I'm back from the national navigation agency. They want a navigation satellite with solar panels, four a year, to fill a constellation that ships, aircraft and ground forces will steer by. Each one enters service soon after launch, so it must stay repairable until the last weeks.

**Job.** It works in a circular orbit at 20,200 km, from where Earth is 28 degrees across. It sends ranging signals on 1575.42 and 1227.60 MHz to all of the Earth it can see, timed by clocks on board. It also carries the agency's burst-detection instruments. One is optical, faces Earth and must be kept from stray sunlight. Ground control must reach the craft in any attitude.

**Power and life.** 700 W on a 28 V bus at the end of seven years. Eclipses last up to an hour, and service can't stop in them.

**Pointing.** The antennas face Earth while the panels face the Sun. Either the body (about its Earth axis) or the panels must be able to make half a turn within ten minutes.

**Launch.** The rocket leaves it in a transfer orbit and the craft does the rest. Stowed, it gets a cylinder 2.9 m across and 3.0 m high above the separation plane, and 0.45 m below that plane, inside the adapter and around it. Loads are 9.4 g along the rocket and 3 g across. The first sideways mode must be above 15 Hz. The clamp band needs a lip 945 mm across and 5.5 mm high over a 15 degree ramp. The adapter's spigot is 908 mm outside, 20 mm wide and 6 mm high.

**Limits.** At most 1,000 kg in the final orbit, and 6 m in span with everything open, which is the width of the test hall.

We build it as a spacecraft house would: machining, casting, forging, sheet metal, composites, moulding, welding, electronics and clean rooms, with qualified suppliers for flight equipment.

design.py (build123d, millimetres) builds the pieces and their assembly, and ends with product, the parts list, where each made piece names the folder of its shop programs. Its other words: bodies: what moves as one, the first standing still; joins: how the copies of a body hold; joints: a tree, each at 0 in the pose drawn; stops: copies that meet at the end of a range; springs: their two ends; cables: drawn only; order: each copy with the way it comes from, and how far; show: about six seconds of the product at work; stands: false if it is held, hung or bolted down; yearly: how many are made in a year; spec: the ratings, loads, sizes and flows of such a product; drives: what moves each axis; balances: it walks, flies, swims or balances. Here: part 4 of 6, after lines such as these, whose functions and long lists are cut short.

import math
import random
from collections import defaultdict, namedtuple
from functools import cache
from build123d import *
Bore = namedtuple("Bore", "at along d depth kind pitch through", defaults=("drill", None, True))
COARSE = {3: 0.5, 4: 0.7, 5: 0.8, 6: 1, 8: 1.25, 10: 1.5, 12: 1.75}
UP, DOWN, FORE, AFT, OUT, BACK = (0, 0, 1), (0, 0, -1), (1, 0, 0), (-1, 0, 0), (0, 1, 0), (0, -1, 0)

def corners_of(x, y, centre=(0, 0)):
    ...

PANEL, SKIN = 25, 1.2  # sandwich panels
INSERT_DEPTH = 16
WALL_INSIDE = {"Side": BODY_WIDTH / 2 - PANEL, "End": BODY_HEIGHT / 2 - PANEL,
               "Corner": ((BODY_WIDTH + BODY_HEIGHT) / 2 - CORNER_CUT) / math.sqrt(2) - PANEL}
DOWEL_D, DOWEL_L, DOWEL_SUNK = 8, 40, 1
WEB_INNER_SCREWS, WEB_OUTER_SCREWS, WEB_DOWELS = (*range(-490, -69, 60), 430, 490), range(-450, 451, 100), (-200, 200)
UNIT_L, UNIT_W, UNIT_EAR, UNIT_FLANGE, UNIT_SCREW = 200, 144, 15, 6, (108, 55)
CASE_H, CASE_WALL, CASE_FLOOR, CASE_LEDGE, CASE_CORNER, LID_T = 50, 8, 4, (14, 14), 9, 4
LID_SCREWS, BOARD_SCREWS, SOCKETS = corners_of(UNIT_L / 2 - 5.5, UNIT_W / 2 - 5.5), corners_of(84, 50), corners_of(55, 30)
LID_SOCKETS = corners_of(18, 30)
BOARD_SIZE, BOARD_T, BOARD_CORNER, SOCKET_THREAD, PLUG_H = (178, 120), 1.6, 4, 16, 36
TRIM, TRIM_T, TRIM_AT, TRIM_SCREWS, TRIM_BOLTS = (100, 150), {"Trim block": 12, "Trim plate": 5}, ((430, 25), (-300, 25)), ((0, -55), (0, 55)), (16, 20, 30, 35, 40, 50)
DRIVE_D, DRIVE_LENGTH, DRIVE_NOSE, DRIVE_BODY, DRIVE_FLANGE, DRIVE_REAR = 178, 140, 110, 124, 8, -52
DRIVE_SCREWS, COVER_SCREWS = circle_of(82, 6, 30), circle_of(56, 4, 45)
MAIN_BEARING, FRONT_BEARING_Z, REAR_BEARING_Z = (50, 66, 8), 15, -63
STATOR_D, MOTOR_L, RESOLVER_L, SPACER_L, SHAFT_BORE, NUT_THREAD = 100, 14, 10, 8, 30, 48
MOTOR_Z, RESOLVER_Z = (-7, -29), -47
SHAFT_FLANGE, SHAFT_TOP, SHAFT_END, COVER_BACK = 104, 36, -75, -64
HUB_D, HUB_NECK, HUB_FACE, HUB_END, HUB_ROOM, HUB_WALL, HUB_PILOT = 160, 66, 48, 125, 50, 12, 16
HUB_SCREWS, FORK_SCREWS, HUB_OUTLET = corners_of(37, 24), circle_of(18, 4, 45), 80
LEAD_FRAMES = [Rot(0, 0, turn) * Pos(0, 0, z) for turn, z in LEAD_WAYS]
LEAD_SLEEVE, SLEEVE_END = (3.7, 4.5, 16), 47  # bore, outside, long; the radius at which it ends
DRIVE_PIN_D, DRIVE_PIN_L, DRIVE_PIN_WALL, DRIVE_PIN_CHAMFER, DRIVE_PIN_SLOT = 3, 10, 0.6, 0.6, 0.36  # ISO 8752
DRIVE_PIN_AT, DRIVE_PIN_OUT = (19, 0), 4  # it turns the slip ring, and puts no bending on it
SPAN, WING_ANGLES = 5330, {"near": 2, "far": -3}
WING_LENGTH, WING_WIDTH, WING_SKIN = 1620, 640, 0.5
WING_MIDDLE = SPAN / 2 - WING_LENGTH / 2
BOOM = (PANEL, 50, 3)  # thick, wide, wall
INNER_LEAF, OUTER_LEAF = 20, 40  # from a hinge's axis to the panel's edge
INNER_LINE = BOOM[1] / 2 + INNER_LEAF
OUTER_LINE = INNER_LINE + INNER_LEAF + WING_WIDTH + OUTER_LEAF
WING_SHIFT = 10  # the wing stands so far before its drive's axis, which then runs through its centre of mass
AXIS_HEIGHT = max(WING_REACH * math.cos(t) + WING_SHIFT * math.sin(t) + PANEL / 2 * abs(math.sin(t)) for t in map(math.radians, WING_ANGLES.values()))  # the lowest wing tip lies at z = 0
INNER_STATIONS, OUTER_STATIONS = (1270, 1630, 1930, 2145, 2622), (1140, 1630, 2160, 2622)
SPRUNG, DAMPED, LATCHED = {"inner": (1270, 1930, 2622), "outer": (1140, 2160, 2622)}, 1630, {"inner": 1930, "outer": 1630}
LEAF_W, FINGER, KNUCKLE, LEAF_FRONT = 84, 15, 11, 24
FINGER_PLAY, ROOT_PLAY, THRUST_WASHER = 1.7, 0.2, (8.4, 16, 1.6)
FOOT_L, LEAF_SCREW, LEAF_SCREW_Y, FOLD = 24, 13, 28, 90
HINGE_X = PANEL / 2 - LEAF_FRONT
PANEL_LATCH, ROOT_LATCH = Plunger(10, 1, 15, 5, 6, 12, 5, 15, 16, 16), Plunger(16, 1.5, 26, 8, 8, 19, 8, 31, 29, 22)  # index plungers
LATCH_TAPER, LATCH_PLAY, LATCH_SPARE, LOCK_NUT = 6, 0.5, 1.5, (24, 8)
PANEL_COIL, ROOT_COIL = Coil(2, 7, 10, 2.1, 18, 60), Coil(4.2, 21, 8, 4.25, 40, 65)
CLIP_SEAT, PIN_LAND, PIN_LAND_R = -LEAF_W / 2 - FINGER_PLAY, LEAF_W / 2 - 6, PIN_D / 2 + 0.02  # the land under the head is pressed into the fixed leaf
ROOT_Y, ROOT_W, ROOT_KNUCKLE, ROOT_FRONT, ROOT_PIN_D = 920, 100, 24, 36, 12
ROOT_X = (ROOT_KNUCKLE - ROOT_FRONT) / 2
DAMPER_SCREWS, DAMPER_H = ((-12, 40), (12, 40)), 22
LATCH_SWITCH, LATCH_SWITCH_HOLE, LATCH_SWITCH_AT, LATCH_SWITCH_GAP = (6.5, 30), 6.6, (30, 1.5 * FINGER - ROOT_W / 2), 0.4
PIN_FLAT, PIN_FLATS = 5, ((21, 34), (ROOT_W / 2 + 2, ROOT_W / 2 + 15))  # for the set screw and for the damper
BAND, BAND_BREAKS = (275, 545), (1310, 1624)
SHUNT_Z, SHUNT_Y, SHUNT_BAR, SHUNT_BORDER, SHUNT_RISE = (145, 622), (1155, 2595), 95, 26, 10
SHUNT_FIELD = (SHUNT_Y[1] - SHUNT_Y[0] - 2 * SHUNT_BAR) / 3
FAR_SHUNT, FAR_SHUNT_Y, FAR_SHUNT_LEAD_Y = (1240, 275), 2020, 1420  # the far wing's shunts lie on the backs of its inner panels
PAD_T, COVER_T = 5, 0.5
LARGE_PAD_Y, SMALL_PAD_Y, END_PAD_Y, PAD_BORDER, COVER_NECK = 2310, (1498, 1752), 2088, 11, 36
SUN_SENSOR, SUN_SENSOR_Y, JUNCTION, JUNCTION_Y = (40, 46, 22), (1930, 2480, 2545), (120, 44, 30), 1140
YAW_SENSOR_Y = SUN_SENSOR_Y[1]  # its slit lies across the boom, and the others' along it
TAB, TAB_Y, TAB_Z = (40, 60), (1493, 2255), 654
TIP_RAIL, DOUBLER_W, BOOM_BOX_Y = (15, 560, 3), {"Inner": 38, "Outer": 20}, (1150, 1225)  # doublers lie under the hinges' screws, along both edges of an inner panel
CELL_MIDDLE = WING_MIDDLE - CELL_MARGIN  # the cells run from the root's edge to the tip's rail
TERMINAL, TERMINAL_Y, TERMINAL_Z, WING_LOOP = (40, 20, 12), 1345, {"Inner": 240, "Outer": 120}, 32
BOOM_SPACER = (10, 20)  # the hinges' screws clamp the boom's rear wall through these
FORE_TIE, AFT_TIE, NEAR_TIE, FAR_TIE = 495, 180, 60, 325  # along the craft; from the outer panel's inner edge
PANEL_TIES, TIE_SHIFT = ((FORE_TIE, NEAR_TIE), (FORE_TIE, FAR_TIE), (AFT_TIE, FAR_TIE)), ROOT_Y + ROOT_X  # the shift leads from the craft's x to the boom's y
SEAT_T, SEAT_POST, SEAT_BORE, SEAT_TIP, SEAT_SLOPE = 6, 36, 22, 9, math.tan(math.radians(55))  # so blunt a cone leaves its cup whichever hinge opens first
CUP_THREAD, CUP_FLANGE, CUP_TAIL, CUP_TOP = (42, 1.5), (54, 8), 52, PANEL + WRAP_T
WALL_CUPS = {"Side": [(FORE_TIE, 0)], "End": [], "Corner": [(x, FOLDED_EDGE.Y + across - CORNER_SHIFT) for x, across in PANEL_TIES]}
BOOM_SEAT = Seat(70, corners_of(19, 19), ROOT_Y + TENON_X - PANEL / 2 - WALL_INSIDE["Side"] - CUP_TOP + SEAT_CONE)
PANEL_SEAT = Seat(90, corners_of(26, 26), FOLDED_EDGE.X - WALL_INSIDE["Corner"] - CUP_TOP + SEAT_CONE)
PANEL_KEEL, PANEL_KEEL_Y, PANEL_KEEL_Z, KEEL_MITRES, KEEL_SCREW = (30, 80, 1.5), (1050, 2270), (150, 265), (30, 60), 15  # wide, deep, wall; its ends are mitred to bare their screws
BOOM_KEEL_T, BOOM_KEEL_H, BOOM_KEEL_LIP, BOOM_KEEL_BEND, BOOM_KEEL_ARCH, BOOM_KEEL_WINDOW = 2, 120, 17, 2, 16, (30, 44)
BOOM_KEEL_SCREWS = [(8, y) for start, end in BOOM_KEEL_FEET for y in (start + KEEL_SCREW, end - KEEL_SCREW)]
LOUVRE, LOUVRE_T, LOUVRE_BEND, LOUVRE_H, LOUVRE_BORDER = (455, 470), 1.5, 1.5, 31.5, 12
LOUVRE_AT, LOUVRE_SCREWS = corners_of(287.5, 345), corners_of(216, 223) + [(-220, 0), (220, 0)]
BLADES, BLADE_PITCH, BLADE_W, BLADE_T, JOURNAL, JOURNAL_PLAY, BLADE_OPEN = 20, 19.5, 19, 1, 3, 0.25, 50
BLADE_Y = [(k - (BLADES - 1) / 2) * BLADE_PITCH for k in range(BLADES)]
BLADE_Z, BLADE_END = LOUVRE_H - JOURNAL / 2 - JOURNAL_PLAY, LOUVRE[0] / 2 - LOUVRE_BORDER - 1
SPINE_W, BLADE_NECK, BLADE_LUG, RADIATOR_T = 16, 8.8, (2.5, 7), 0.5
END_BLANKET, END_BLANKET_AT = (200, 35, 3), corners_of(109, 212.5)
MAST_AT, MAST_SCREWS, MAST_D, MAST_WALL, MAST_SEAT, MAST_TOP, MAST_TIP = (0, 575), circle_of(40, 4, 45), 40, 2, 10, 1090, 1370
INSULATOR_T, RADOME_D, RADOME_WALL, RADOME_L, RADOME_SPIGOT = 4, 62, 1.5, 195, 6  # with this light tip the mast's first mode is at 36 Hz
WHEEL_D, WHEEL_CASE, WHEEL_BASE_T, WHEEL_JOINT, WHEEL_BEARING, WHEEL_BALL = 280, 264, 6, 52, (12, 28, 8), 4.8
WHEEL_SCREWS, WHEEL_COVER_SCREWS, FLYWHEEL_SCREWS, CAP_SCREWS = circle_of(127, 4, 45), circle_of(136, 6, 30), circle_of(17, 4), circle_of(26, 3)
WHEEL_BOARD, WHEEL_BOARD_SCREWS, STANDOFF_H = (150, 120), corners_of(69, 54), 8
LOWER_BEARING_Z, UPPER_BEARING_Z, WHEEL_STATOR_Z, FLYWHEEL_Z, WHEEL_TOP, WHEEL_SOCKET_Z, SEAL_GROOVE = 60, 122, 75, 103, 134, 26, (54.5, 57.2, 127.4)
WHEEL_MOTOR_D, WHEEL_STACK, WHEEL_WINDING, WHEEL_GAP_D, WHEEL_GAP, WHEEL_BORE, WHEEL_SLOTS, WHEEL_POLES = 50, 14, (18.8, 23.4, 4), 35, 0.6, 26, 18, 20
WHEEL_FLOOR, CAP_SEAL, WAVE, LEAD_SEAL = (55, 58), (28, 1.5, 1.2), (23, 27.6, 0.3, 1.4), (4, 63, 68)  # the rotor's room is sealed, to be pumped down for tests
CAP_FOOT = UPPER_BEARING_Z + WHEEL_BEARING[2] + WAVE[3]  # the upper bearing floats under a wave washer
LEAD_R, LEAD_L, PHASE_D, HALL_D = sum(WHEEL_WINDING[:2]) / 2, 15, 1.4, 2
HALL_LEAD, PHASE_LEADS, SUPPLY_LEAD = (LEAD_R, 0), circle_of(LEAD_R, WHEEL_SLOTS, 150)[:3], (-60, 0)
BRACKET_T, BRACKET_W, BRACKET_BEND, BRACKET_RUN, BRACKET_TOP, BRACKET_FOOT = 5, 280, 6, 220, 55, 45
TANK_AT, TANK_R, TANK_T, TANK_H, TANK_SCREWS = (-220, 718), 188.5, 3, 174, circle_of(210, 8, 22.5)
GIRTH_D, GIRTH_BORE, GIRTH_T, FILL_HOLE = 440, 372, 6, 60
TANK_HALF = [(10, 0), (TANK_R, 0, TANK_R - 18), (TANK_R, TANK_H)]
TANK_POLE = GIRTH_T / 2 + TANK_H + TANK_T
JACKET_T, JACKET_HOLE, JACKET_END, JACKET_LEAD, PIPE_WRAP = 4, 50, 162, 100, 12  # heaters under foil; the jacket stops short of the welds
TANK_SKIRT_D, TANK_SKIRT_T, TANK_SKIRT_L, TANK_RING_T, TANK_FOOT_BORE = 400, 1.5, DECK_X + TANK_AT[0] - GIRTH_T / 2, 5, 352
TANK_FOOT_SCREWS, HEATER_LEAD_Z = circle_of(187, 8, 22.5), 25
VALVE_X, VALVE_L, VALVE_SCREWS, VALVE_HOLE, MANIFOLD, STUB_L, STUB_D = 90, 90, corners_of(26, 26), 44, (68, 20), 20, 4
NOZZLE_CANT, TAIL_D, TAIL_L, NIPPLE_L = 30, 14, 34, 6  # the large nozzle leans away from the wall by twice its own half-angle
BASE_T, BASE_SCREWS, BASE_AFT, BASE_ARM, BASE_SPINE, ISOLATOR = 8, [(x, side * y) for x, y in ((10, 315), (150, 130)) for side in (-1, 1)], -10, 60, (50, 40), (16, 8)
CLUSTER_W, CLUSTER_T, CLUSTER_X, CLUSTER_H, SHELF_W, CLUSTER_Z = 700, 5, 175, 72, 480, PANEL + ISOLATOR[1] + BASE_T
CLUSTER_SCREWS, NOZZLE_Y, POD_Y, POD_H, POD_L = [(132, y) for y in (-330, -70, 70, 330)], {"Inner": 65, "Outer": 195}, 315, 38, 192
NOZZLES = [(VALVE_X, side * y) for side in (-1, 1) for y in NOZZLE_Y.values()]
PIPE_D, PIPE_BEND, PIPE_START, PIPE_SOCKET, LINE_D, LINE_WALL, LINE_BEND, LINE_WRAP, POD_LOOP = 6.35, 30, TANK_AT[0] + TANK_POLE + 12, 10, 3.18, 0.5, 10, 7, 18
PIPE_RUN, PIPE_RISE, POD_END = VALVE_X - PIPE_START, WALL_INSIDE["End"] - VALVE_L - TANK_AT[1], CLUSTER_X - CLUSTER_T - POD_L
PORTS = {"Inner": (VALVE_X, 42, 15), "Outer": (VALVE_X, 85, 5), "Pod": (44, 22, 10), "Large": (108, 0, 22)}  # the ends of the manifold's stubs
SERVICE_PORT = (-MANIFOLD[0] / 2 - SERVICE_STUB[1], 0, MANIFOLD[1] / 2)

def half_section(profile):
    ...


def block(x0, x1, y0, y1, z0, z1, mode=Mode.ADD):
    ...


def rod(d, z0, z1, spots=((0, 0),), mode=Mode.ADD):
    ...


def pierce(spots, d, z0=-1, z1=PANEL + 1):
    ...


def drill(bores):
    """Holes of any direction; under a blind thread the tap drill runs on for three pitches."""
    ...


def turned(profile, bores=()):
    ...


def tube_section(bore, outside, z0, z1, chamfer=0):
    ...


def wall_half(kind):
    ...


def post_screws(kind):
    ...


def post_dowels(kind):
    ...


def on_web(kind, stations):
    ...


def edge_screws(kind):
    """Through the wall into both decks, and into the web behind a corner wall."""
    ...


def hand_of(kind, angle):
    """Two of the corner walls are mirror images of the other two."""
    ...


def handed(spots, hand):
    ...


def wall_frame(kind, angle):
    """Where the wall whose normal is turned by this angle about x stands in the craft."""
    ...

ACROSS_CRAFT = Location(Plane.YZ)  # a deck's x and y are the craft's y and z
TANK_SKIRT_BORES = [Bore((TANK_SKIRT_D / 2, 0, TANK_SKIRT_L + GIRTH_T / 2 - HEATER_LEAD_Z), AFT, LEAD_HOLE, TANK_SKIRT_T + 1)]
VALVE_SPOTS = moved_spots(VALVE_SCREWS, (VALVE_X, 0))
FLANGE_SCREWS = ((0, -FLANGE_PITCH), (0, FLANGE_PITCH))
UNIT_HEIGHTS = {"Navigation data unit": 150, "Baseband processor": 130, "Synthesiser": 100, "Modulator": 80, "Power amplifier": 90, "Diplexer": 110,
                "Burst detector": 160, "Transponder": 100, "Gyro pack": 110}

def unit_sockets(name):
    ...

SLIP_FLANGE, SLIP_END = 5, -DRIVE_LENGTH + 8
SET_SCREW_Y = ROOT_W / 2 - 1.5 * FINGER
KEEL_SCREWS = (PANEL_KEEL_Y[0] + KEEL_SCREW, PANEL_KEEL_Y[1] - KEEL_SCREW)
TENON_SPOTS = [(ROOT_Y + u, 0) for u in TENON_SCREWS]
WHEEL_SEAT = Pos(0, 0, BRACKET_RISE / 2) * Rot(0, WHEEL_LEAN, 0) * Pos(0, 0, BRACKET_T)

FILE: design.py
def make_wheel_stack():
    with BuildPart() as stack:
        revolve(half_section(tube_section(WHEEL_GAP_D, WHEEL_MOTOR_D, 0, WHEEL_STACK)), axis=Axis.Z)
        with PolarLocations(WHEEL_GAP_D / 2, WHEEL_SLOTS):
            Box(2.4, 1.2, 3 * WHEEL_STACK, mode=Mode.SUBTRACT)  # slot mouths between the teeth
    return stack.part


def make_wheel_windings():
    inner, outer, tall = WHEEL_WINDING
    with BuildPart() as windings:
        for foot, top in ((0, -tall), (WHEEL_STACK, WHEEL_STACK + tall)):
            revolve(half_section([(outer, foot), (outer, top, 0.3 * tall), (inner, top, 0.3 * tall), (inner, foot)]), axis=Axis.Z)
            with Locations((0, 0, top)):
                with PolarLocations(LEAD_R, WHEEL_SLOTS):
                    Box(outer - inner + 2, 0.5 + WHEEL_MOTOR_D / 150, 1.5 * tall, mode=Mode.SUBTRACT)  # between the coils
    return windings.part


def make_wheel_rotor():
    outer = WHEEL_GAP_D / 2 - WHEEL_GAP
    with BuildPart() as rotor:
        revolve(half_section(tube_section(WHEEL_BORE, 2 * outer, -2, WHEEL_STACK + 2)), axis=Axis.Z)
        with PolarLocations(outer, WHEEL_POLES):
            Box(1.1 * (outer - WHEEL_BORE / 2), 0.5, 3 * WHEEL_STACK, mode=Mode.SUBTRACT)  # between the magnets
    return rotor.part


def make_wheel_leads():
    """The three phase leads, and the board with the Hall sensors."""
    top, sensor = WHEEL_STACK + WHEEL_WINDING[2], WHEEL_GAP_D / 2 + 0.65
    with BuildPart() as leads:
        rod(2 * LEAD_R + 4, top, top + 1.2)
        pierce([(0, 0)], WHEEL_GAP_D + 0.8, top, top + 1.2)
        block(-WHEEL_MOTOR_D, 0, -WHEEL_MOTOR_D, WHEEL_MOTOR_D, top, top + 1.2, Mode.SUBTRACT)
        rod(PHASE_D, top, top + LEAD_L, [(x, -y) for x, y in PHASE_LEADS])
        with Locations(*(Rot(0, 0, k * 240 / WHEEL_POLES) * Pos(sensor, 0, (WHEEL_STACK + top + 1.2) / 2) for k in (-1, 0, 1))):
            Box(1, 2.8, top + 0.8 - WHEEL_STACK)
        with Locations(*((LEAD_R, 1.4 * k, top + 1.25) for k in range(-2, 3))):
            Box(1.2, 1.2, 2.5)
    return leads.part


def make_wheel_seal():
    with BuildPart() as seal:
        Torus(SEAL_GROOVE[2] + 1, 1)
    return seal.part


def make_cap_seal():
    with BuildPart() as seal:
        Torus((CAP_SEAL[0] + CAP_SEAL[1]) / 2, CAP_SEAL[1] / 2)
    return seal.part


def wire_seal(wire):
    """Drawn free: hole and wire squeeze its wall by a fifth."""
    hole, z0, z1 = LEAD_SEAL
    return turned(tube_section(wire - 0.2, hole + 0.4, z0, z1))


def make_phase_seal():
    return wire_seal(PHASE_D)


def make_hall_seal():
    return wire_seal(HALL_D)


def make_wave_washer():
    rise = (WAVE[3] - WAVE[2]) / 2
    turns = [math.radians(10 * k) for k in range(36)]
    rims = [Edge.make_spline([(d / 2 * math.cos(t), d / 2 * math.sin(t), rise + rise * math.cos(3 * t)) for t in turns], periodic=True) for d in WAVE[:2]]
    with BuildPart() as washer:
        extrude(Face.make_surface_from_curves(*rims), amount=WAVE[2], dir=UP)
    return washer.part


def make_vent_valve():
    return turned([(4, -9, 0.5), (4, 0), (8, 0), (8, 5, 1), (5, 5), (5, 12, 1), (0, 12), (0, -9)])


# ======== Fasteners

CAP_HEADS, BUTTON_HEADS = {3: (5.5, 2.5), 4: (7, 3), 5: (8.5, 4), 6: (10, 5), 8: (13, 6)}, {3: (5.7, 1.65, 2), 4: (7.6, 2.2, 2.5), 5: (9.5, 2.75, 3), 6: (10.5, 3.3, 4)}


def socket_screw(head, d, length, key, top, deep):
    with BuildPart() as screw:
        revolve(half_section([(d / 2, -length, 0.1 * d), (d / 2, 0), *head, (0, top), (0, -length)]), axis=Axis.Z)
        with BuildSketch(Plane.XY.offset(top)):
            RegularPolygon(key / 2, 6, major_radius=False)
        extrude(amount=-deep, mode=Mode.SUBTRACT)
    return screw.part


def make_cap_screw(d, length):
    across_head, key = CAP_HEADS[d]
    return socket_screw([(across_head / 2, 0), (across_head / 2, d, 0.1 * d)], d, length, key, d, 0.55 * d)


def make_button_screw(d, length):
    across_head, high, key = BUTTON_HEADS[d]
    return socket_screw([(across_head / 2, 0), (across_head / 2, 0.2 * high), (0.38 * across_head, 0.7 * high), (0.62 * key, high)], d, length, key, high, 0.6 * high)


def make_set_screw():
    return socket_screw([], 6, 16, 3, 0, 4)


def make_lock_nut():
    flats, high = LOCK_NUT
    with BuildPart() as nut:
        revolve(half_section([(0.578 * flats, 0, 1.5), (0.578 * flats, high, 1.5), (ROOT_LATCH.d / 2, high), (ROOT_LATCH.d / 2, 0)]), axis=Axis.Z)
        with BuildSketch():
            RegularPolygon(flats / 2, 6, major_radius=False)
        extrude(amount=high, mode=Mode.INTERSECT)
    return nut.part


def make_drive_pin():
    with BuildPart() as pin:
        with Locations((0, 0, -DRIVE_PIN_L / 2)):
            Cylinder(DRIVE_PIN_D / 2, DRIVE_PIN_L)
            chamfer(pin.edges().filter_by(GeomType.CIRCLE), DRIVE_PIN_CHAMFER, 0.5 * DRIVE_PIN_WALL)
            Cylinder(DRIVE_PIN_D / 2 - DRIVE_PIN_WALL, DRIVE_PIN_L, mode=Mode.SUBTRACT)
        with Locations((0, -DRIVE_PIN_D / 2, -DRIVE_PIN_L / 2)):
            Box(DRIVE_PIN_SLOT, DRIVE_PIN_D, DRIVE_PIN_L, mode=Mode.SUBTRACT)
    return pin.part


def make_dowel():
    return turned([(DOWEL_D / 2, 0, 0.8), (DOWEL_D / 2, DOWEL_L, 0.8), (0, DOWEL_L), (0, 0)])


def make_thrust_washer():
    bore, outside, thick = THRUST_WASHER
    return turned(tube_section(bore, outside, 0, thick))


def make_clip():
    with BuildPart() as clip:
        with BuildSketch():
            Circle(6)
            Circle(3, mode=Mode.SUBTRACT)
            Polygon((0, -2), (7, -4), (7, 4), (0, 2), align=None, mode=Mode.SUBTRACT)
        extrude(amount=0.7)
    return clip.part


def standoff(d, flats, length, tail):
    pitch = COARSE[d]
    with BuildPart() as post:
        revolve(half_section([(0.59 * flats, 0, 0.08 * flats), (0.59 * flats, length, 0.08 * flats), (0, length), (0, 0)]), axis=Axis.Z)
        with BuildSketch():
            RegularPolygon(flats / 2, 6, major_radius=False, rotation=30)
        extrude(amount=length, mode=Mode.INTERSECT)
        revolve(half_section([(d / 2, -tail, 0.6 * pitch), (d / 2, -1.5 * pitch), (d / 2 - 0.65 * pitch, -1.5 * pitch), (d / 2 - 0.65 * pitch, 0), (0, 0), (0, -tail)]), axis=Axis.Z)
        drill([standoff_bore(d, length)])
    return post.part


def standoff_bore(d, length):
    return Bore((0, 0, length), DOWN, d, 2 * d, "tap")


def make_louvre_standoff():
    return standoff(4, 7, LOUVRE_H - LOUVRE_T, 8)


def make_board_standoff():
    return standoff(3, 5.5, STANDOFF_H, 6)


# ======== Assembly: where each copy stands, what it moves with, and how it goes in

PLACES, BODIES = defaultdict(list), defaultdict(list)
GROUPS, JOINS, JOINTS, STOPS, SPRINGS, DRIVES, CABLES = [], [], [], [], [], [], []
HERE, FLIP = Location(), Rot(180, 0, 0)
CRAFT = Pos(0, 0, AXIS_HEIGHT)


def facing(origin, z_dir, x_dir=None):
    return Location(Plane(origin, x_dir=x_dir, z_dir=z_dir))


def over(spots, z):
    return [Pos(x, y, z) for x, y in spots]


def under(spots, z):
    return [Pos(x, y, z) * FLIP for x, y in spots]


def listed(vector):
    return [round(v, 5) for v in vector]


def join(kind, first, *others):
    JOINS.extend([first, other, kind] for other in others)


class Bench:
    """A station of the assembly line: its frame, the body that it builds on, and its steps."""

    def __init__(self, name, at, body="bus"):
        self.name, self.at, self.body, self.steps = name, at, body, []

    def on(self, at=HERE, body=None):
        """The same station, seen from another frame or working on another body."""
        other = Bench(self.name, self.at * at, body or self.body)
        other.steps = self.steps
        return other

    def point(self, *xyz):
        return (self.at * Pos(*xyz)).position

    def way(self, direction):
        return listed(self.point(*direction) - self.point(0, 0, 0))

    def place(self, piece, at=HERE):
        PLACES[piece].append(self.at * at)
        BODIES[self.body].append(f"{piece}-{len(PLACES[piece])}")
        return BODIES[self.body][-1]

    def step(self, copies, way, travel, then=None):
        """then: a further straight move on the way out, in the craft's axes."""
        route = {"path": [listed(Vector(self.way(way)) * travel), then]} if then else {"from": self.way(way), "travel": travel}
        self.steps.append({"put": copies, **(route if self.steps else {})})

    def put(self, piece, at=HERE, way=UP, travel=60, then=None):
        copies = [self.place(piece, p) for p in (at if isinstance(at, list) else [at])]
        self.step(copies, way, travel, then)
        return copies if isinstance(at, list) else copies[0]

    def drive(self, piece, places, travel=45, then=None):
        """Screws that go in side by side, along their own axes."""
        return self.put(piece, places, tuple(Plane(places[0]).z_dir), travel, then)

    def wind(self, piece, at):
        """Tape that is wound on where it stays."""
        self.steps.append({"put": [self.place(piece, at)], "in_place": "wound"})
        return self.steps[-1]["put"][0]

    def fit(self, other, way=UP, travel=100):
        GROUPS.append({"group": other.name, "steps": other.steps})
        self.step(["@" + other.name], way, travel)


def joint(name, kind, on, moves, bench, at, axis, **more):
    JOINTS.append({"name": name, "type": kind, "on": on, "moves": moves, "at": listed(bench.point(*at)), "axis": bench.way(axis), **more})


def cable(d, finish, corners):
    """Straight runs through (body, point) corners, joined by bends of four diameters."""
    ways = [(b[1] - a[1]).normalized() for a, b in zip(corners, corners[1:])]
    through = [[corners[0][0], listed(corners[0][1]), listed(ways[0])]]
    for k, (body, here) in enumerate(corners[1:-1], 1):
        room = min((here - corners[n][1]).length * (0.96 if n in (0, len(corners) - 1) else 0.48) for n in (k - 1, k + 1))
        run = min(max(4 * d * math.tan(math.radians(ways[k - 1].get_angle(ways[k])) / 2), 2 * d), room)
        through += [[body, listed(here - ways[k - 1] * run), listed(ways[k - 1])], [body, listed(here + ways[k] * run), listed(ways[k])]]
    CABLES.append({"d": d, "finish": finish, "through": through + [[corners[-1][0], listed(corners[-1][1]), listed(ways[-1])]]})


def lay(bench, d, finish, points):
    cable(d, finish, [(bench.body, bench.point(*p)) for p in points])


POWER, SIGNAL, COAX = "#b5482a plastic", "white plastic", "#2f66c4 plastic"
TWIN = (-1, 1)  # a lead and its return, to either side of their line


def sandwich(bench, core, first, second, skin=SKIN, core_z=0, hand=1):
    filling, lie = bench.put(core, Pos(0, 0, core_z)), HERE if hand > 0 else Pos(0, 0, skin) * FLIP
    skins = bench.put(first, lie, DOWN), bench.put(second, Pos(0, 0, PANEL - skin) * lie)
    join("glue", filling, *skins)  # film adhesive, cured under vacuum
    return (*skins, filling)


def mount(bench, piece, feet, sockets, top):
    """Screws a bought unit down, and gives the places where its cables leave."""
    bench.put(piece)
    bench.drive("Screw M5x16", over(feet, UNIT_FLANGE))
    return [bench.at * p for p in over(sockets, top + PLUG_H)]


def mount_unit(bench, piece):
    if piece in UNIT_HEIGHTS:
        return mount(bench, piece, corners_of(*UNIT_SCREW), unit_sockets(piece), UNIT_HEIGHTS[piece])
    box = Bench(f"case {len(PLACES['Case']) + 1}", bench.at)
    box.put("Case")
    box.put(piece, Pos(0, 0, CASE_LEDGE[1]))
    box.drive("Screw M3x6", over(BOARD_SCREWS, CASE_LEDGE[1] + BOARD_T))
    lid, top, loop = Bench(f"{box.name} lid", bench.at), CASE_H + LID_T, 32
    lid.put("Case lid", Pos(0, 0, CASE_H))
    lid.drive("Connector", over(LID_SOCKETS, top))
    for (x0, y0), (x, y) in zip(LID_SOCKETS, SOCKETS):  # flat pigtails 200 long, plugged in while the lid is held beside the case
        near, far, end = math.copysign(6, y), math.copysign(52, y), math.copysign(80, x)
        lay(box, 2, SIGNAL, [(x0, y0, top - 14), (x0, y0, loop), (x0, near, loop), (end, near, loop), (end, far, loop), (x, far, loop), (x, y, loop), (x, y, CASE_LEDGE[1] + BOARD_T)])
    box.fit(lid)
    box.drive("Screw M4x12", over(LID_SCREWS, top))
    bench.fit(box)
    bench.drive("Screw M5x16", over(corners_of(*UNIT_SCREW), UNIT_FLANGE))
    return [bench.at * p for p in over(LID_SOCKETS, top + PLUG_H)]


def inside(wall, centre, turn=0):
    return wall.on(Pos(*centre) * FLIP * Rot(0, 0, turn))


Wall = namedtuple("Wall", "bench kind hand skin core knives")
WRAPS = {0: "Top blanket", 45: "Upper near blanket", 90: "Side blanket", 135: "Lower near blanket", 180: "Bottom blanket", 225: "Lower far blanket", 270: "Side blanket", 315: "Upper far blanket"}


def build_wall(kind, angle):
    bench, hand = Bench(f"{kind.lower()} wall {angle}", CRAFT * wall_frame(kind, angle)), hand_of(kind, angle)
    _, skin, core = sandwich(bench, f"{kind} core" if hand > 0 else "Mirrored corner core", f"{kind} inner skin", f"{kind} outer skin", hand=hand)
    if kind != "Corner":
        bench.put("Corner post", [facing((0, side * wall_half(kind), 0), DOWN, (0, side, 0)) for side in (-1, 1)], DOWN)
        bench.drive("Screw M5x35", over(post_screws(kind), PANEL))
        fit_dowels(bench, core, post_dowels(kind))
    cups = handed(WALL_CUPS[kind], hand)
    if cups:
        bench.put("Upper hold-down" if "Upper" in WRAPS[angle] else "Hold-down", over(cups, 0), DOWN, 45)
    return Wall(bench, kind, hand, skin, core, [bench.at * p for p in under(cups, -CUP_TAIL)])


def fit_dowels(bench, core, spots):
    """They stay in the wall when it is drawn off."""
    join("press", core, *bench.drive("Dowel", over(spots, PANEL - DOWEL_SUNK - DOWEL_L)))


def close_wall(line, wall, blanket, radiator=None):
    outside = line.on(line.at.inverse() * wall.bench.at)
    outside.fit(wall.bench, UP, 300)
    outside.drive("Screw M5x35", over(handed(edge_screws(wall.kind), wall.hand), PANEL))
    if wall.kind == "Corner":
        outside.drive("Screw M5x35", over(post_screws(wall.kind), PANEL))
        fit_dowels(outside, wall.core, post_dowels(wall.kind) + handed(on_web(wall.kind, WEB_DOWELS), wall.hand))
    cover = outside.put(blanket)
    join("glue", wall.skin, cover)  # hook-and-loop tape
    if radiator:
        join("glue", radiator, wall.skin, cover)  # over both whole faces: heat-conducting epoxy to the skin, transfer tape to the cover
    return outside


def fit_trim(seat, stack):
    height = 0
    for piece in stack:
        seat.put(piece, Pos(0, 0, height))
        height += TRIM_T[piece]
    if stack:
        seat.drive(f"Screw M5x{max(length for length in TRIM_BOLTS if length <= height + INSERT_DEPTH)}", over(TRIM_SCREWS, height), 60)


def build_louvre(wall, centre):
    frame = wall.on(Pos(*centre, PANEL))
    name = f"louvre {len(PLACES['Louvre tray']) + 1}"
    tray = frame.put("Louvre tray")
    radiator = frame.put("Radiator", Pos(0, 0, LOUVRE_T))
    frame.drive("Louvre standoff", over(LOUVRE_SCREWS, LOUVRE_T))
    join("glue", tray, f"Side outer skin-{len(PLACES['Side outer skin'])}")  # heat-conducting epoxy over the whole floor, on bare metal
    join("glue", radiator, tray, frame.put("Louvre actuator"), *frame.put("End blanket", over(END_BLANKET_AT, LOUVRE_T + RADIATOR_T)))
    blades = []
    for k, y in enumerate(BLADE_Y, 1):
        blade = f"{name} blade {k}"
        blades.append(frame.on(body=blade).place("Louvre blade", Pos(0, y, BLADE_Z) * Rot(-BLADE_OPEN, 0, 0)))
        joint(blade, "hinge", "bus", blade, frame, (0, y, BLADE_Z), AFT, range=[-BLADE_OPEN, 90 - BLADE_OPEN], holds_by="load")
    frame.step(blades, UP, 30)
    frame.put("Louvre cap", Rot(0, 0, 90))
    frame.drive("Screw M4x8", over(LOUVRE_SCREWS, LOUVRE_H + LOUVRE_T))


def drive_frame(side):
    return CRAFT * Rot(0, WING_ANGLES[side], 0) * (FLIP if side == "near" else HERE)


def shaft_frame(side):
    return drive_frame(side) * Pos(0, WALL_INSIDE["Side"]) * Rot(-90, 0, 0)


def build_drive(wall, side):
    fixed = Bench(f"{side} drive", wall.at)
    turning = fixed.on(wall.at.inverse() * shaft_frame(side), f"{side} shaft")

    def bearing(z, way):
        rings = [fixed.place("Main bearing outer", Pos(0, 0, z)), fixed.place("Main bearing balls", Pos(0, 0, z)), turning.place("Main bearing inner", Pos(0, 0, z))]
        fixed.step(rings, way, 40)

    housing = fixed.put("Drive housing")
    bearing(FRONT_BEARING_Z, UP)
    shaft = turning.put("Drive shaft", travel=130)
    turning.put("Shaft sleeve", Pos(0, 0, MOTOR_Z[0] + MOTOR_L), DOWN, 100)
    motors = []
    for z in MOTOR_Z:
        armature, field = turning.put("Torque motor armature", Pos(0, 0, z), DOWN, 100), fixed.put("Torque motor field", Pos(0, 0, z), DOWN, 100)
        motors += [field, armature]
        turning.put("Shaft sleeve", Pos(0, 0, z - SPACER_L), DOWN, 100)
        join("glue", housing, fixed.put("Stator spacer", Pos(0, 0, z - SPACER_L), DOWN, 100))
    rotor, stator = turning.put("Resolver rotor", Pos(0, 0, RESOLVER_Z), DOWN), fixed.put("Resolver stator", Pos(0, 0, RESOLVER_Z), DOWN)
    join("glue", shaft, *motors[1::2], rotor)
    join("glue", housing, *motors[::2], stator)
    for way in LEAD_FRAMES:
        join("press", housing, *fixed.drive("Lead sleeve", [way * facing((-SLEEVE_END, 0, 0), AFT)]))
    fixed.put("Drive cover", HERE, DOWN)
    bearing(REAR_BEARING_Z, DOWN)
    turning.put("Ring nut", Pos(0, 0, REAR_BEARING_Z), DOWN)  # it sets the bearings' preload: the rear inner ring slides
    join("press", shaft, turning.put("Drive pin", Pos(*DRIVE_PIN_AT, SHAFT_END - DRIVE_PIN_OUT + DRIVE_PIN_L), DOWN))
    slip_ring = [fixed.place("Slip ring stator"), turning.place("Slip ring rotor")]
    fixed.step(slip_ring, DOWN, 40)
    fixed.drive("Screw M4x25", under(COVER_SCREWS, COVER_BACK - SLIP_FLANGE))
    wall.fit(fixed, DOWN)
    wall.drive("Screw M5x20", under(DRIVE_SCREWS, -DRIVE_FLANGE))
    joint(f"{side} wing", "hinge", "bus", turning.body, fixed, (0, 0, 0), UP)
    # Two motors of 0.42 N m with no gearing; it slews at 100 turns a day.
    DRIVES.append({"joint": f"{side} wing", "by": motors[:2], "rated": 0.84, "peak": 0.84, "speed": 100 * 360 / 86400, "brake": False})
    return [wall.at * p for p in under([(20, 20), (-20, -20)], -DRIVE_LENGTH)]


def squared(side):
    """The drive's angle at which the wing can fold onto its hold-downs."""
    return {f"{side} wing": (WING_ANGLES[side] + 180) * (1 if side == "near" else -1)}


def sprung_hinge(name, bench, fixed, moving, copies, coil, spring, latch, travel, **first):
    """The spring's ends; with a latch, also the joint of the whole hinge line."""
    half = coil.turns * coil.pitch / 2
    if spring:
        SPRINGS.append({"copy": spring, "from": [fixed, listed(bench.point(coil.radius, -half, -coil.leg))], "to": [moving, listed(bench.point(coil.radius, half, coil.leg))]})
    if latch:
        joint(name, "hinge", fixed, moving, bench, (0, 0, 0), BACK, range=[0, FOLD], after={**first, f"{name} latch": travel}, holds_by=latch)
        STOPS.extend({"joint": name, "at": angle, "between": copies} for angle in (0, FOLD))


def fit_latch(bench, name, kind, width, latch):
    """A plunger whose thread is longer than the finger is set and held by a lock nut."""
    face, proud = bench.on(facing((latch.at, -width / 2, 0), BACK, UP)), latch.thread - FINGER
    seat = face.on(Pos(0, 0, proud))
    unit = Bench(f"{name} plunger", seat.at, bench.body) if proud else seat
    pair = [unit.place(f"{kind} latch body"), unit.on(body=f"{name} latch").place(f"{kind} latch pin")]
    unit.step(pair, UP, 25)
    if proud:
        unit.put("Lock nut", Pos(0, 0, -proud), DOWN, 40)
        seat.fit(unit, UP, 40)
    joint(f"{name} latch", "slide", bench.body, f"{name} latch", seat, (0, 0, 0), UP, range=[0, latch.travel])
    return pair[1]


def build_hinge(wing, name, line, station, half, fixed, moving):
    reach, z = {"inner": (INNER_LEAF, INNER_LINE), "outer": (OUTER_LEAF, OUTER_LINE)}[line]
    hinge = Bench(f"{name} hinge {station}", wing.at * Pos(HINGE_X, station, half * z) * (HERE if half > 0 else FLIP), fixed)
    piece, pin_frame = f"{line.title()} leaf", Rot(-90, 0, 0)
    leaves = [hinge.put(piece, FLIP)]
    spring = hinge.put("Panel spring") if station in SPRUNG[line] else None
    if station == DAMPED:
        damper = [hinge.place("Panel damper case"), hinge.on(body=moving).place("Panel damper rotor")]
        hinge.step(damper, UP, 60)
        join("glue", leaves[0], damper[0])  # the rotor's tang is free to slide as the hinge floats
    leaves.append(hinge.on(body=moving).put(piece))
    washers = [pin_frame * Pos(0, 0, y + (FINGER_PLAY - THRUST_WASHER[2]) / 2) for y in (FINGER - LEAF_W / 2, CLIP_SEAT) if station == LATCHED[line]]
    for washer in washers[:1]:
        hinge.put("Thrust washer", washer, AFT, 25)
    pin = hinge.put("Hinge pin", pin_frame, OUT, 100)
    join("press", leaves[0], pin)
    for washer in washers[1:]:
        hinge.put("Thrust washer", washer, BACK, 10)
    join("snap", hinge.put("Pin clip", pin_frame * Pos(0, 0, CLIP_SEAT - 0.72), AFT, 15), pin)
    latch = [fit_latch(hinge.on(FLIP), name, "Panel", LEAF_W, PANEL_LATCH), leaves[1]] if station == LATCHED[line] else None
    sprung_hinge(name, hinge, fixed, moving, leaves, PANEL_COIL, spring, latch, PANEL_LATCH.travel)
    wing.fit(hinge, AFT)


def front(y, z=0):
    return facing((PANEL / 2, y, z), FORE, OUT)


def back(y, z=0):
    return facing((-PANEL / 2, y, z), AFT, OUT)


def fit_seats(bench, piece, seat, places):
    cones = bench.put(piece, places, AFT)
    bench.drive("Screw M5x16", [place * p for place in places for p in over(seat.screws, SEAT_T)])
    bench.drive("Tie", [place * Pos(0, 0, seat.height) for place in places])
    return cones


def build_panel(wing, kind, half, edge, body, shunts):
    panel = Bench(body, wing.at, body)
    stack = panel.on(facing((-half * PANEL / 2, WING_MIDDLE, half * edge), (half, 0, 0), OUT))
    *skins, core = sandwich(stack, f"{kind} panel core", f"{kind} panel skin", f"{kind} panel skin", WING_SKIN, WING_SKIN)
    rear, face = skins[::half]
    terminal = (TERMINAL_Y, half * (edge + TERMINAL_Z[kind]))
    for place in (front, back):
        join("press", core, *panel.drive("Lead bush", [place(*terminal)]))
    lay(panel, 3.5, POWER, [(PANEL / 2, *terminal), (-PANEL / 2, *terminal)])
    if kind == "Outer":
        bonded = [panel.put("Outer cells", front(CELL_MIDDLE, half * (edge + WING_WIDTH / 2)), FORE)]
    elif not shunts:
        bonded = [panel.put("Band cells", front(CELL_MIDDLE, half * sum(BAND) / 2), FORE)]
    else:
        field, pitch = panel.on(front(sum(SHUNT_Y) / 2, half * sum(SHUNT_Z) / 2)), SHUNT_FIELD + SHUNT_BAR
        bonded = [field.put("Shunt mat"), field.put("Shunt frame")]
        join("glue", bonded[0], *field.put("Shunt bar", [Pos(k * pitch / 2, 0, COVER_T) for k in (-1, 1)]))
    if body == "near lower inner panel":
        bonded += panel.put("Panel tab", [front(y, half * TAB_Z) for y in TAB_Y], FORE)
    bonded.append(panel.put("Tip rail", front((SPAN - TIP_RAIL[0]) / 2, half * (edge + WING_WIDTH / 2)), FORE))
    if kind == "Inner":
        bonded += [stack.put(f"{row} doubler", Pos(0, 0, PANEL if half > 0 else -COVER_T), (0, 0, half)) for row in DOUBLER_W]
    join("glue", face, *bonded)
    join("glue", rear, panel.put("Terminal block", back(*terminal), AFT))
    if kind == "Inner" and body.startswith("far"):
        (y, z), top, loop = terminal, -PANEL / 2 - TERMINAL[2], -PANEL / 2 - WING_LOOP
        join("glue", rear, panel.put("Far shunt mat", back(FAR_SHUNT_Y, z), AFT))
        lay(panel, 3.5, POWER, [(top, y, z), (loop, y, z), (loop, FAR_SHUNT_LEAD_Y, z), (-PANEL / 2 - COVER_T, FAR_SHUNT_LEAD_Y, z)])
    if kind == "Outer":
        keels = [back(0, half * (edge + z)) for z in PANEL_KEEL_Z]
        join("glue", rear, *panel.put("Panel keel", keels, AFT))  # the screws at its ends keep the bond from peeling
        panel.drive("Button screw M5x16", [place * Pos(y, 0, PANEL_KEEL[2]) for place in keels for y in KEEL_SCREWS], PANEL_KEEL[1] + 20)
        fit_seats(panel, "Wing seat", PANEL_SEAT, [back(x + TIE_SHIFT, half * (edge + z)) for x, z in PANEL_TIES])
    wing.fit(panel, FORE)

def wire_panel(wing, kind, half, line, edge, carrier, body):
    """From the junction box, or from the inner panel's terminal, in a loop over the hinge to this panel's terminal."""
    low, loop, ends = -(PANEL + TERMINAL[2]) / 2, -PANEL / 2 - WING_LOOP, TERMINAL[1] / 2
    if kind == "Inner":
        start = [(loop + 8, JUNCTION_Y + JUNCTION[0] / 2, 12), (loop + 8, TERMINAL_Y, 12)]
    else:
        start = [(low, TERMINAL_Y, INNER_LINE + INNER_LEAF + TERMINAL_Z["Inner"] + ends), (low, TERMINAL_Y, line - 110), (loop, TERMINAL_Y, line - 50)]
    end = [(loop, TERMINAL_Y, line + 50), (low, TERMINAL_Y, line + 110), (low, TERMINAL_Y, edge + TERMINAL_Z[kind] - ends)]
    cable(5, POWER, [(owner, wing.point(x, y, half * z)) for owner, points in ((carrier, start), (body, end)) for x, y, z in points])


def build_wing(line, side):
    shaft, boom = f"{side} shaft", f"{side} boom"
    root = Bench(f"{side} root", shaft_frame(side), shaft)
    hinge = root.on(root.at.inverse() * drive_frame(side) * facing((ROOT_X, ROOT_Y, 0), OUT, FORE))
    fork, tongue = hinge.on(FLIP), hinge.on(body=boom)
    hub = root.put("Boom hub")
    for way in (FORE, AFT):
        join("press", hub, *root.drive("Grommet", [facing((way[0] * HUB_NECK / 2, 0, HUB_OUTLET), way)]))
    leaves = [hinge.put("Root fork", FLIP)]
    root.drive("Screw M6x25", under(FORK_SCREWS, HUB_END - HUB_WALL), 120)
    join("press", leaves[0], *fork.put("Bush", [facing((0, y, 0), BACK, FORE) for y in (-ROOT_W / 2, ROOT_W / 2 - 2 * FINGER + ROOT_PLAY)], BACK, 15))
    join("glue", leaves[0], fork.put("Latch switch", Pos(*LATCH_SWITCH_AT, ROOT_KNUCKLE + LATCH_SWITCH_GAP), DOWN))  # lead first; a gauge sets its depth
    coil = Bench(f"{side} root spring", hinge.at, shaft)
    spring = coil.put("Root spring")
    coil.put("Spring arbor", Rot(-90, 0, 0), OUT)
    hinge.fit(coil)
    leaves.append(tongue.put("Root tongue"))
    pin = tongue.put("Root pin", Rot(-90, 0, 0), OUT, 130)
    tongue.drive("Set screw", [facing((-PIN_FLAT - 16, SET_SCREW_Y, 0), AFT)], 20)
    seat = facing((0, -ROOT_W / 2, 0), BACK, FORE)
    fork.step([fork.place("Damper case", seat), fork.on(body=boom).place("Damper rotor", seat)], BACK, 30)
    fork.drive("Screw M4x12", [seat * p for p in over(DAMPER_SCREWS, 4)])
    sprung_hinge(f"{side} root", hinge, shaft, boom, leaves, ROOT_COIL, spring, [fit_latch(tongue, f"{side} root", "Root", ROOT_W, ROOT_LATCH), leaves[0]], ROOT_LATCH.travel, **squared(side))
    outside = line.on(line.at.inverse() * root.at, shaft)
    outside.fit(root)
    outside.drive("Screw M6x20", over(HUB_SCREWS, HUB_FACE), 300)

    wing = Bench(f"{side} wing", drive_frame(side) * Pos(WING_SHIFT, 0), boom)
    tube, cover = wing.put("Boom"), wing.put("Boom cover", front(WING_MIDDLE), FORE)
    raised = Pos(0, 0, COVER_T)
    for half in (1, -1):
        level = "upper" if (half > 0) == (side == "far") else "lower"
        carrier = boom
        for kind, stations, z, reach in (("Inner", INNER_STATIONS, INNER_LINE, INNER_LEAF), ("Outer", OUTER_STATIONS, OUTER_LINE, OUTER_LEAF)):
            body = f"{side} {level} {kind.lower()} panel"
            screws = [[front(s + k * LEAF_SCREW_Y, half * (z + way * (reach + LEAF_SCREW))) for s in stations for k in (-1, 1)] for way in (-1, 1)]
            for station in stations:
                build_hinge(wing, f"{side} {level} {kind.lower()}", kind.lower(), station, half, carrier, body)
            if kind == "Inner":
                seats = [p * Pos(0, 0, BOOM[2] - BOOM[0]) for p in screws[0]]
                join("glue", tube, *wing.drive("Boom spacer", seats))
                wing.drive("Screw M5x30", [p * Pos(0, 0, BOOM_SPACER[1]) for p in seats])
            else:
                wing.on(body=carrier).drive("Screw M5x35", [p * raised for p in screws[0]])
            build_panel(wing, kind, half, z + reach, body, (side, level) == ("near", "upper"))
            wing.on(body=body).drive("Screw M5x35", [p * raised if kind == "Inner" else p for p in screws[1]])
            wire_panel(wing, kind, half, z, z + reach, carrier, body)
            carrier = body
    join("press", tube, *wing.drive("Lead bush", [front(y) * raised for y in SUN_SENSOR_Y]), *wing.drive("Lead bush", [back(JUNCTION_Y)]))
    pads = [wing.put(piece, front(y) * raised, FORE) for piece, y in (("Large pad", LARGE_PAD_Y), ("End pad", END_PAD_Y), *(("Small pad", y) for y in SMALL_PAD_Y))]
    join("glue", wing.put("Large cover", front(LARGE_PAD_Y) * raised * Pos(0, 0, PAD_T), FORE), *pads[:2])
    join("glue", wing.put("Twin cover", front(sum(SMALL_PAD_Y) / 2) * raised * Pos(0, 0, PAD_T), FORE), *pads[2:])  # both covers peel off the hinges' screws: transfer tape
    join("glue", cover, wing.put("Boom box", Pos(BOOM[0] + COVER_T, 0), FORE))
    join("glue", cover, *pads, *wing.put("Sun sensor", [front(y) * raised * Rot(0, 0, 90 * (y == YAW_SENSOR_Y)) for y in SUN_SENSOR_Y], FORE))
    join("glue", tube, cover, wing.put("Junction box", back(JUNCTION_Y), AFT), *fit_seats(wing, "Boom seat", BOOM_SEAT, [back(FORE_TIE + TIE_SHIFT)]))
    keel = wing.on(facing((-PANEL / 2, 0, 0), AFT, UP))
    join("glue", tube, keel.put("Boom keel", travel=160))
    keel.drive("Screw M4x8", over(BOOM_KEEL_SCREWS, BOOM_KEEL_T), BOOM_KEEL_H + 20)
    outside = line.on(line.at.inverse() * wing.at, boom)
    outside.fit(wing, OUT)
    join("glue", tube, leaves[1])
    outside.drive("Screw M5x20", [front(y, z) for y, z in TENON_SPOTS])
    outlet, rings, box = WALL_INSIDE["Side"] + HUB_OUTLET, WALL_INSIDE["Side"] + SHAFT_END + 15, -PANEL / 2 - JUNCTION[2] / 2
    axis, tail = wing.on(Pos(-WING_SHIFT, 0), shaft), ROOT_Y - ROOT_KNUCKLE - LATCH_SWITCH_GAP - LATCH_SWITCH[1]
    x, z, loop, bend = ROOT_X + LATCH_SWITCH_AT[0], LATCH_SWITCH_AT[1], HUB_NECK / 2 + 19, outlet + 30
    lay(axis, 3, SIGNAL, [(x, tail, z), (x, bend, z), (loop, bend, 0), (loop, outlet, 0), (8, outlet, 0), (8, rings, 0)])
    for k, y in enumerate(SUN_SENSOR_Y):  # inside the boom
        lay(wing, 1.5, SIGNAL, [(PANEL / 2 + COVER_T, y, 0), (2 - 2 * k, y, 0), (2 - 2 * k, JUNCTION_Y, 0), (-PANEL / 2, JUNCTION_Y, 0)])
    cable(7, POWER, [*((shaft, axis.point(*p)) for p in ((0, rings, 0), (0, outlet, 0), (-75, outlet, 0), (-75, ROOT_Y - 30, 0))),
                     *((boom, wing.point(*p)) for p in ((-75, ROOT_Y + 70, 0), (box, JUNCTION_Y - 100, 0), (box, JUNCTION_Y - JUNCTION[0] / 2, 0)))])


def build_wheel(deck, number, place):
    stand = Bench(f"wheel {number}", deck.at * place)
    stand.put("Wheel bracket")
    head = Bench(f"wheel {number} head", stand.at * WHEEL_SEAT)
    rotating = Bench(f"wheel {number} rotor", head.at, f"wheel {number} rotor")

    def bearing(z, way):
        """Pressed onto the shaft by its inner ring, on the bench."""
        rings = [rotating.on(body="bus").place("Wheel bearing outer", Pos(0, 0, z)), rotating.place("Wheel bearing inner", Pos(0, 0, z))]
        rotating.step(rings, way, 50)
        return rings

    shaft, rotor = rotating.put("Wheel shaft"), rotating.put("Wheel rotor", Pos(0, 0, WHEEL_STATOR_Z), DOWN)
    rotating.put("Flywheel")
    rotating.drive("Screw M4x12", over(FLYWHEEL_SCREWS, FLYWHEEL_Z + 6))
    lower, upper = bearing(LOWER_BEARING_Z, DOWN), bearing(UPPER_BEARING_Z, UP)
    join("press", shaft, lower[1], upper[1])

    housing = head.put("Wheel housing")
    socket = facing((-WHEEL_CASE / 2, 0, WHEEL_SOCKET_Z), AFT)
    head.drive("Connector", [socket])
    join("press", housing, *head.put("Phase seal", over(PHASE_LEADS, 0)), head.put("Hall seal", Pos(*HALL_LEAD)))
    stator = [head.place(piece, Pos(0, 0, WHEEL_STATOR_Z + WHEEL_STACK) * FLIP) for piece in ("Wheel stack", "Wheel windings", "Wheel leads")]
    head.step(stator, UP, 60)
    head.fit(rotating)
    for seat, *bonded in ((housing, stator[0], lower[0]), (shaft, rotor)):
        join("glue", seat, *bonded)  # retaining compound
    head.put("Wheel seal", Pos(0, 0, sum(SEAL_GROOVE[:2]) / 2), travel=80)
    head.put("Wheel cover", travel=100)
    head.drive("Screw M4x12", over(WHEEL_COVER_SCREWS, 57))
    head.put("Wave washer", Pos(0, 0, CAP_FOOT - WAVE[3]))
    head.put("Cap seal", Pos(0, 0, WHEEL_TOP - CAP_SEAL[2] / 2))
    head.put("Wheel cap")
    head.drive("Screw M4x12", over(CAP_SCREWS, WHEEL_TOP + 4))
    head.drive("Vent valve", [Pos(0, 0, 154)])

    fixed, board_z = stand.on(WHEEL_SEAT), WHEEL_BASE_T + STANDOFF_H
    fixed.put("Wheel base")
    fixed.drive("Board standoff", over(WHEEL_BOARD_SCREWS, WHEEL_BASE_T))
    fixed.put("Wheel board", Pos(0, 0, board_z))
    fixed.drive("Screw M3x6", over(WHEEL_BOARD_SCREWS, board_z + BOARD_T))
    fixed.fit(head)
    fixed.drive("Screw M5x20", under(WHEEL_SCREWS, -BRACKET_T), 25)
    deck.fit(stand, UP, 300)
    # The leads get their plugs under the open head, after they have passed the seals. Their loops let the head be held 120 above the board while they are plugged in.
    windings_end, board_top = WHEEL_STATOR_Z - WHEEL_WINDING[2], board_z + BOARD_T
    for x, y in PHASE_LEADS:
        lay(fixed, PHASE_D, POWER, [(x, y, windings_end - LEAD_L), (x, y, 49), (x + 65, y, 49), (x + 65, y, 36), (x, y, 36), (x, y, board_top)])
    x, y = HALL_LEAD
    lay(fixed, HALL_D, SIGNAL, [(x, y, windings_end - 2.5), (x, y, 46), (x, y - 65, 46), (x, y - 65, 32), (x, y, 32), (x, y, board_top)])
    for y, finish in ((-3, POWER), (0, SIGNAL), (3, POWER)):  # supply, link and return
        turn, back_x = -100 - y, SUPPLY_LEAD[0] + y
        lay(fixed, 2, finish, [(14 - WHEEL_CASE / 2, y, WHEEL_SOCKET_Z), (turn, y, WHEEL_SOCKET_Z), (turn, 55 + y, 38), (back_x, 55 + y, 38), (back_x, 0, 38), (back_x, 0, board_top)])
    joint(f"wheel {number}", "hinge", "bus", rotating.body, fixed, (0, 0, FLYWHEEL_Z), UP)
    DRIVES.append({"joint": f"wheel {number}", "by": [stator[0], rotor], "rated": 0.1, "peak": 0.2, "speed": 2000 * 6, "brake": False})  # its controller holds the phase currents to 2 A
    return fixed.at * socket * Pos(0, 0, PLUG_H)


def tank_frame(side):
    return CRAFT * ACROSS_CRAFT * Pos(0, side * TANK_AT[1], TANK_AT[0])


def build_tank_skirt(deck, side):
    stand = Bench(f"tank skirt {side}", deck.at * Pos(0, side * TANK_AT[1]))
    shell = stand.put("Tank skirt")
    join("weld", shell, stand.put("Tank foot", way=DOWN), stand.put("Tank ring", Pos(0, 0, TANK_SKIRT_L - TANK_RING_T)))  # TIG, in argon
    join("press", shell, *stand.drive("Lead bush", [facing(TANK_SKIRT_BORES[0].at, FORE)]))
    deck.fit(stand, UP, 400)


def build_tank(deck, side):
    tank = Bench(f"tank {side}", tank_frame(side))
    girth, bosses, halves = tank.put("Girth ring", Pos(0, 0, -GIRTH_T / 2)), [], []
    join("weld", girth, tank.put("Diaphragm", way=DOWN))
    for turn, way in ((HERE, DOWN), (FLIP, UP)):
        half = tank.put("Tank half", turn * Pos(0, 0, TANK_T - TANK_POLE), way, 160)
        bosses.append(tank.put("Tank boss", turn * Pos(0, 0, -TANK_POLE) * FLIP, way))
        join("weld", half, girth, bosses[-1])  # TIG, in argon
        halves.append((half, turn, way))
    join("weld", bosses[0], tank.put("Fill valve", FLIP * Pos(0, 0, TANK_POLE + 22), DOWN))
    for half, turn, way in halves:
        join("glue", half, tank.put("Tank jacket", turn * Pos(0, 0, TANK_T - TANK_POLE), way, 200))
    # The heaters' supply comes to the forward jacket, and goes on to the aft one, to the pipe and to the cluster.
    dome, rim, girdle = TANK_HALF[1][2] + TANK_T + JACKET_T, TANK_R + TANK_T + JACKET_T, GIRTH_D / 2 + 15
    lead = TANK_POLE + JACKET_T - dome + math.sqrt(dome ** 2 - (JACKET_LEAD - rim + dome) ** 2)
    lay(tank, 3, POWER, [(rim - 1, 0, HEATER_LEAD_Z), (girdle, 0, HEATER_LEAD_Z), (girdle, 0, -HEATER_LEAD_Z), (rim - 1, 0, -HEATER_LEAD_Z)])
    lay(tank, 3, POWER, [(JACKET_LEAD, 0, lead), (JACKET_LEAD, 0, TANK_POLE + 50), (PIPE_WRAP / 2, 0, TANK_POLE + 50)])
    last, level = side * (PIPE_RISE - 35), VALVE_X - TANK_AT[0]
    lay(tank, 3, POWER, [(PIPE_WRAP / 2, last, level), (18, last, level), (18, side * (PIPE_RISE + STUB_L), level)])
    seat = deck.on(deck.at.inverse() * tank.at)
    seat.fit(tank, UP, 400)
    seat.drive("Screw M5x16", over(TANK_SCREWS, GIRTH_T / 2))
    return bosses[1], tank.at * Pos(-JACKET_LEAD, 0, lead)


def build_cluster(wall, side):
    cluster = Bench(f"cluster {side}", wall.at * Pos(0, 0, CLUSTER_Z))
    cluster.put("Cluster base", Pos(0, 0, -BASE_T))
    valve = cluster.put("Latch valve", Pos(VALVE_X, 0), travel=150)
    join("weld", valve, cluster.put("Fill valve", Pos(VALVE_X, 0) * facing(SERVICE_PORT, AFT), AFT))  # TIG, in argon
    cluster.put("Cluster bracket", way=FORE, travel=150)
    cluster.drive("Button screw M5x16", under(VALVE_SPOTS + CLUSTER_SCREWS, -BASE_T))
    small = cluster.drive("Small thruster", over(NOZZLES, CLUSTER_H))
    flange = cluster.on(facing((CLUSTER_X, 0, POD_H), FORE, UP))
    large = flange.put("Large thruster", travel=45)
    flange.drive("Screw M4x12", under(FLANGE_SCREWS, -CLUSTER_T), 200)
    pods = cluster.drive("Thruster pod", [facing((CLUSTER_X - CLUSTER_T, y, POD_H), AFT) for y in (-POD_Y, POD_Y)], 60)
    runs = [("Large", large, facing((CLUSTER_X - TAIL_L, 0, POD_H), BACK, AFT))]
    for thruster, (x, y), kind in zip(small, NOZZLES, 2 * list(NOZZLE_Y)):
        runs.append((kind, thruster, facing((x, y, CLUSTER_H - TAIL_L), AFT if y > 0 else FORE, DOWN)))
    for pod, hand in zip(pods, (-1, 1)):
        across = Vector(0, hand * (PORTS["Pod"][1] - POD_Y), PORTS["Pod"][2] - POD_H)
        runs.append(("Pod", pod, facing((POD_END, hand * POD_Y, POD_H), Vector(AFT).cross(across), AFT)))
    lines = [cluster.put(f"{kind} line", place, AFT, 200) for kind, _, place in runs]
    for line, (kind, thruster, place) in zip(lines, runs):
        join("weld", line, thruster, valve)  # orbital TIG; each seam is X-rayed and leak-tested
        join("glue", line, cluster.wind(f"{kind} line heater", place))
    for x, y in NOZZLES:
        z, terminal = CLUSTER_H - (26 if abs(y) == NOZZLE_Y["Inner"] else 17), y / 12
        for k in TWIN:
            lay(cluster, 1.5, POWER, [(x - TAIL_D / 2, y, z + k), (x - 20 - k, y, z + k), (x - 20 - k, terminal, z + k), (x - 20 - k, terminal, MANIFOLD[1])])
    for k in TWIN:
        for hand in (-1, 1):
            lay(cluster, 1.5, POWER, [(80 + k, hand * (POD_Y - 24), POD_H - 8), (80 + k, hand * 24, POD_H - 8), (80 + k, hand * 24, MANIFOLD[1])])
        lay(cluster, 1.5, POWER, [(CLUSTER_X - 25, k, POD_H + TAIL_D / 2), (CLUSTER_X - 25, k, POD_H + 20), (100, k, POD_H + 20), (100, k, MANIFOLD[1])])
    wall.put("Isolator", over(BASE_SCREWS, PANEL))
    wall.fit(cluster, UP, 200)
    wall.drive("Screw M5x40", under(BASE_SCREWS, 0), 150, then=THROUGH_CORNER)
    return valve, wall.at * Pos(VALVE_X, 16, STUB_L - VALVE_L) * FLIP


THROUGH_CORNER = [0, 900, 0]


def weld_pipe(line, side, boss, valve):
    """The last piece of the system is cut to fit, and both its ends are welded through an open corner."""
    run = line.on(line.at.inverse() * tank_frame(side) * facing((0, 0, PIPE_START - TANK_AT[0]), (-side, 0, 0), UP))
    pipe = run.put("Fuel pipe", HERE, FORE, PIPE_SOCKET + 2, THROUGH_CORNER)
    join("weld", pipe, boss, valve)
    join("glue", pipe, run.wind("Pipe heater", HERE))


def build_mast(face, piece, top, collar):
    mast = Bench(piece.lower(), face.at)
    foot, tube = mast.put("Mast foot"), mast.put(piece, travel=80)
    collars = [mast.put("Mast collar", Pos(0, 0, top - 34))] if collar else []
    insulator = mast.put("Mast insulator", Pos(0, 0, top - INSULATOR_T))
    join("glue", tube, foot, *collars, insulator)
    antenna, radome = mast.put("Cone antenna", Pos(0, 0, top + RADOME_SPIGOT)), mast.put("Radome", Pos(0, 0, top), travel=220)
    join("glue", insulator, antenna, radome)
    join("glue", radome, mast.put("Radome tip", Pos(0, 0, top + RADOME_L)))
    face.fit(mast)
    face.drive("Screw M5x20", over(MAST_SCREWS, MAST_SEAT))
    return face.at * Pos(0, 0, top + RADOME_SPIGOT - 14) * FLIP
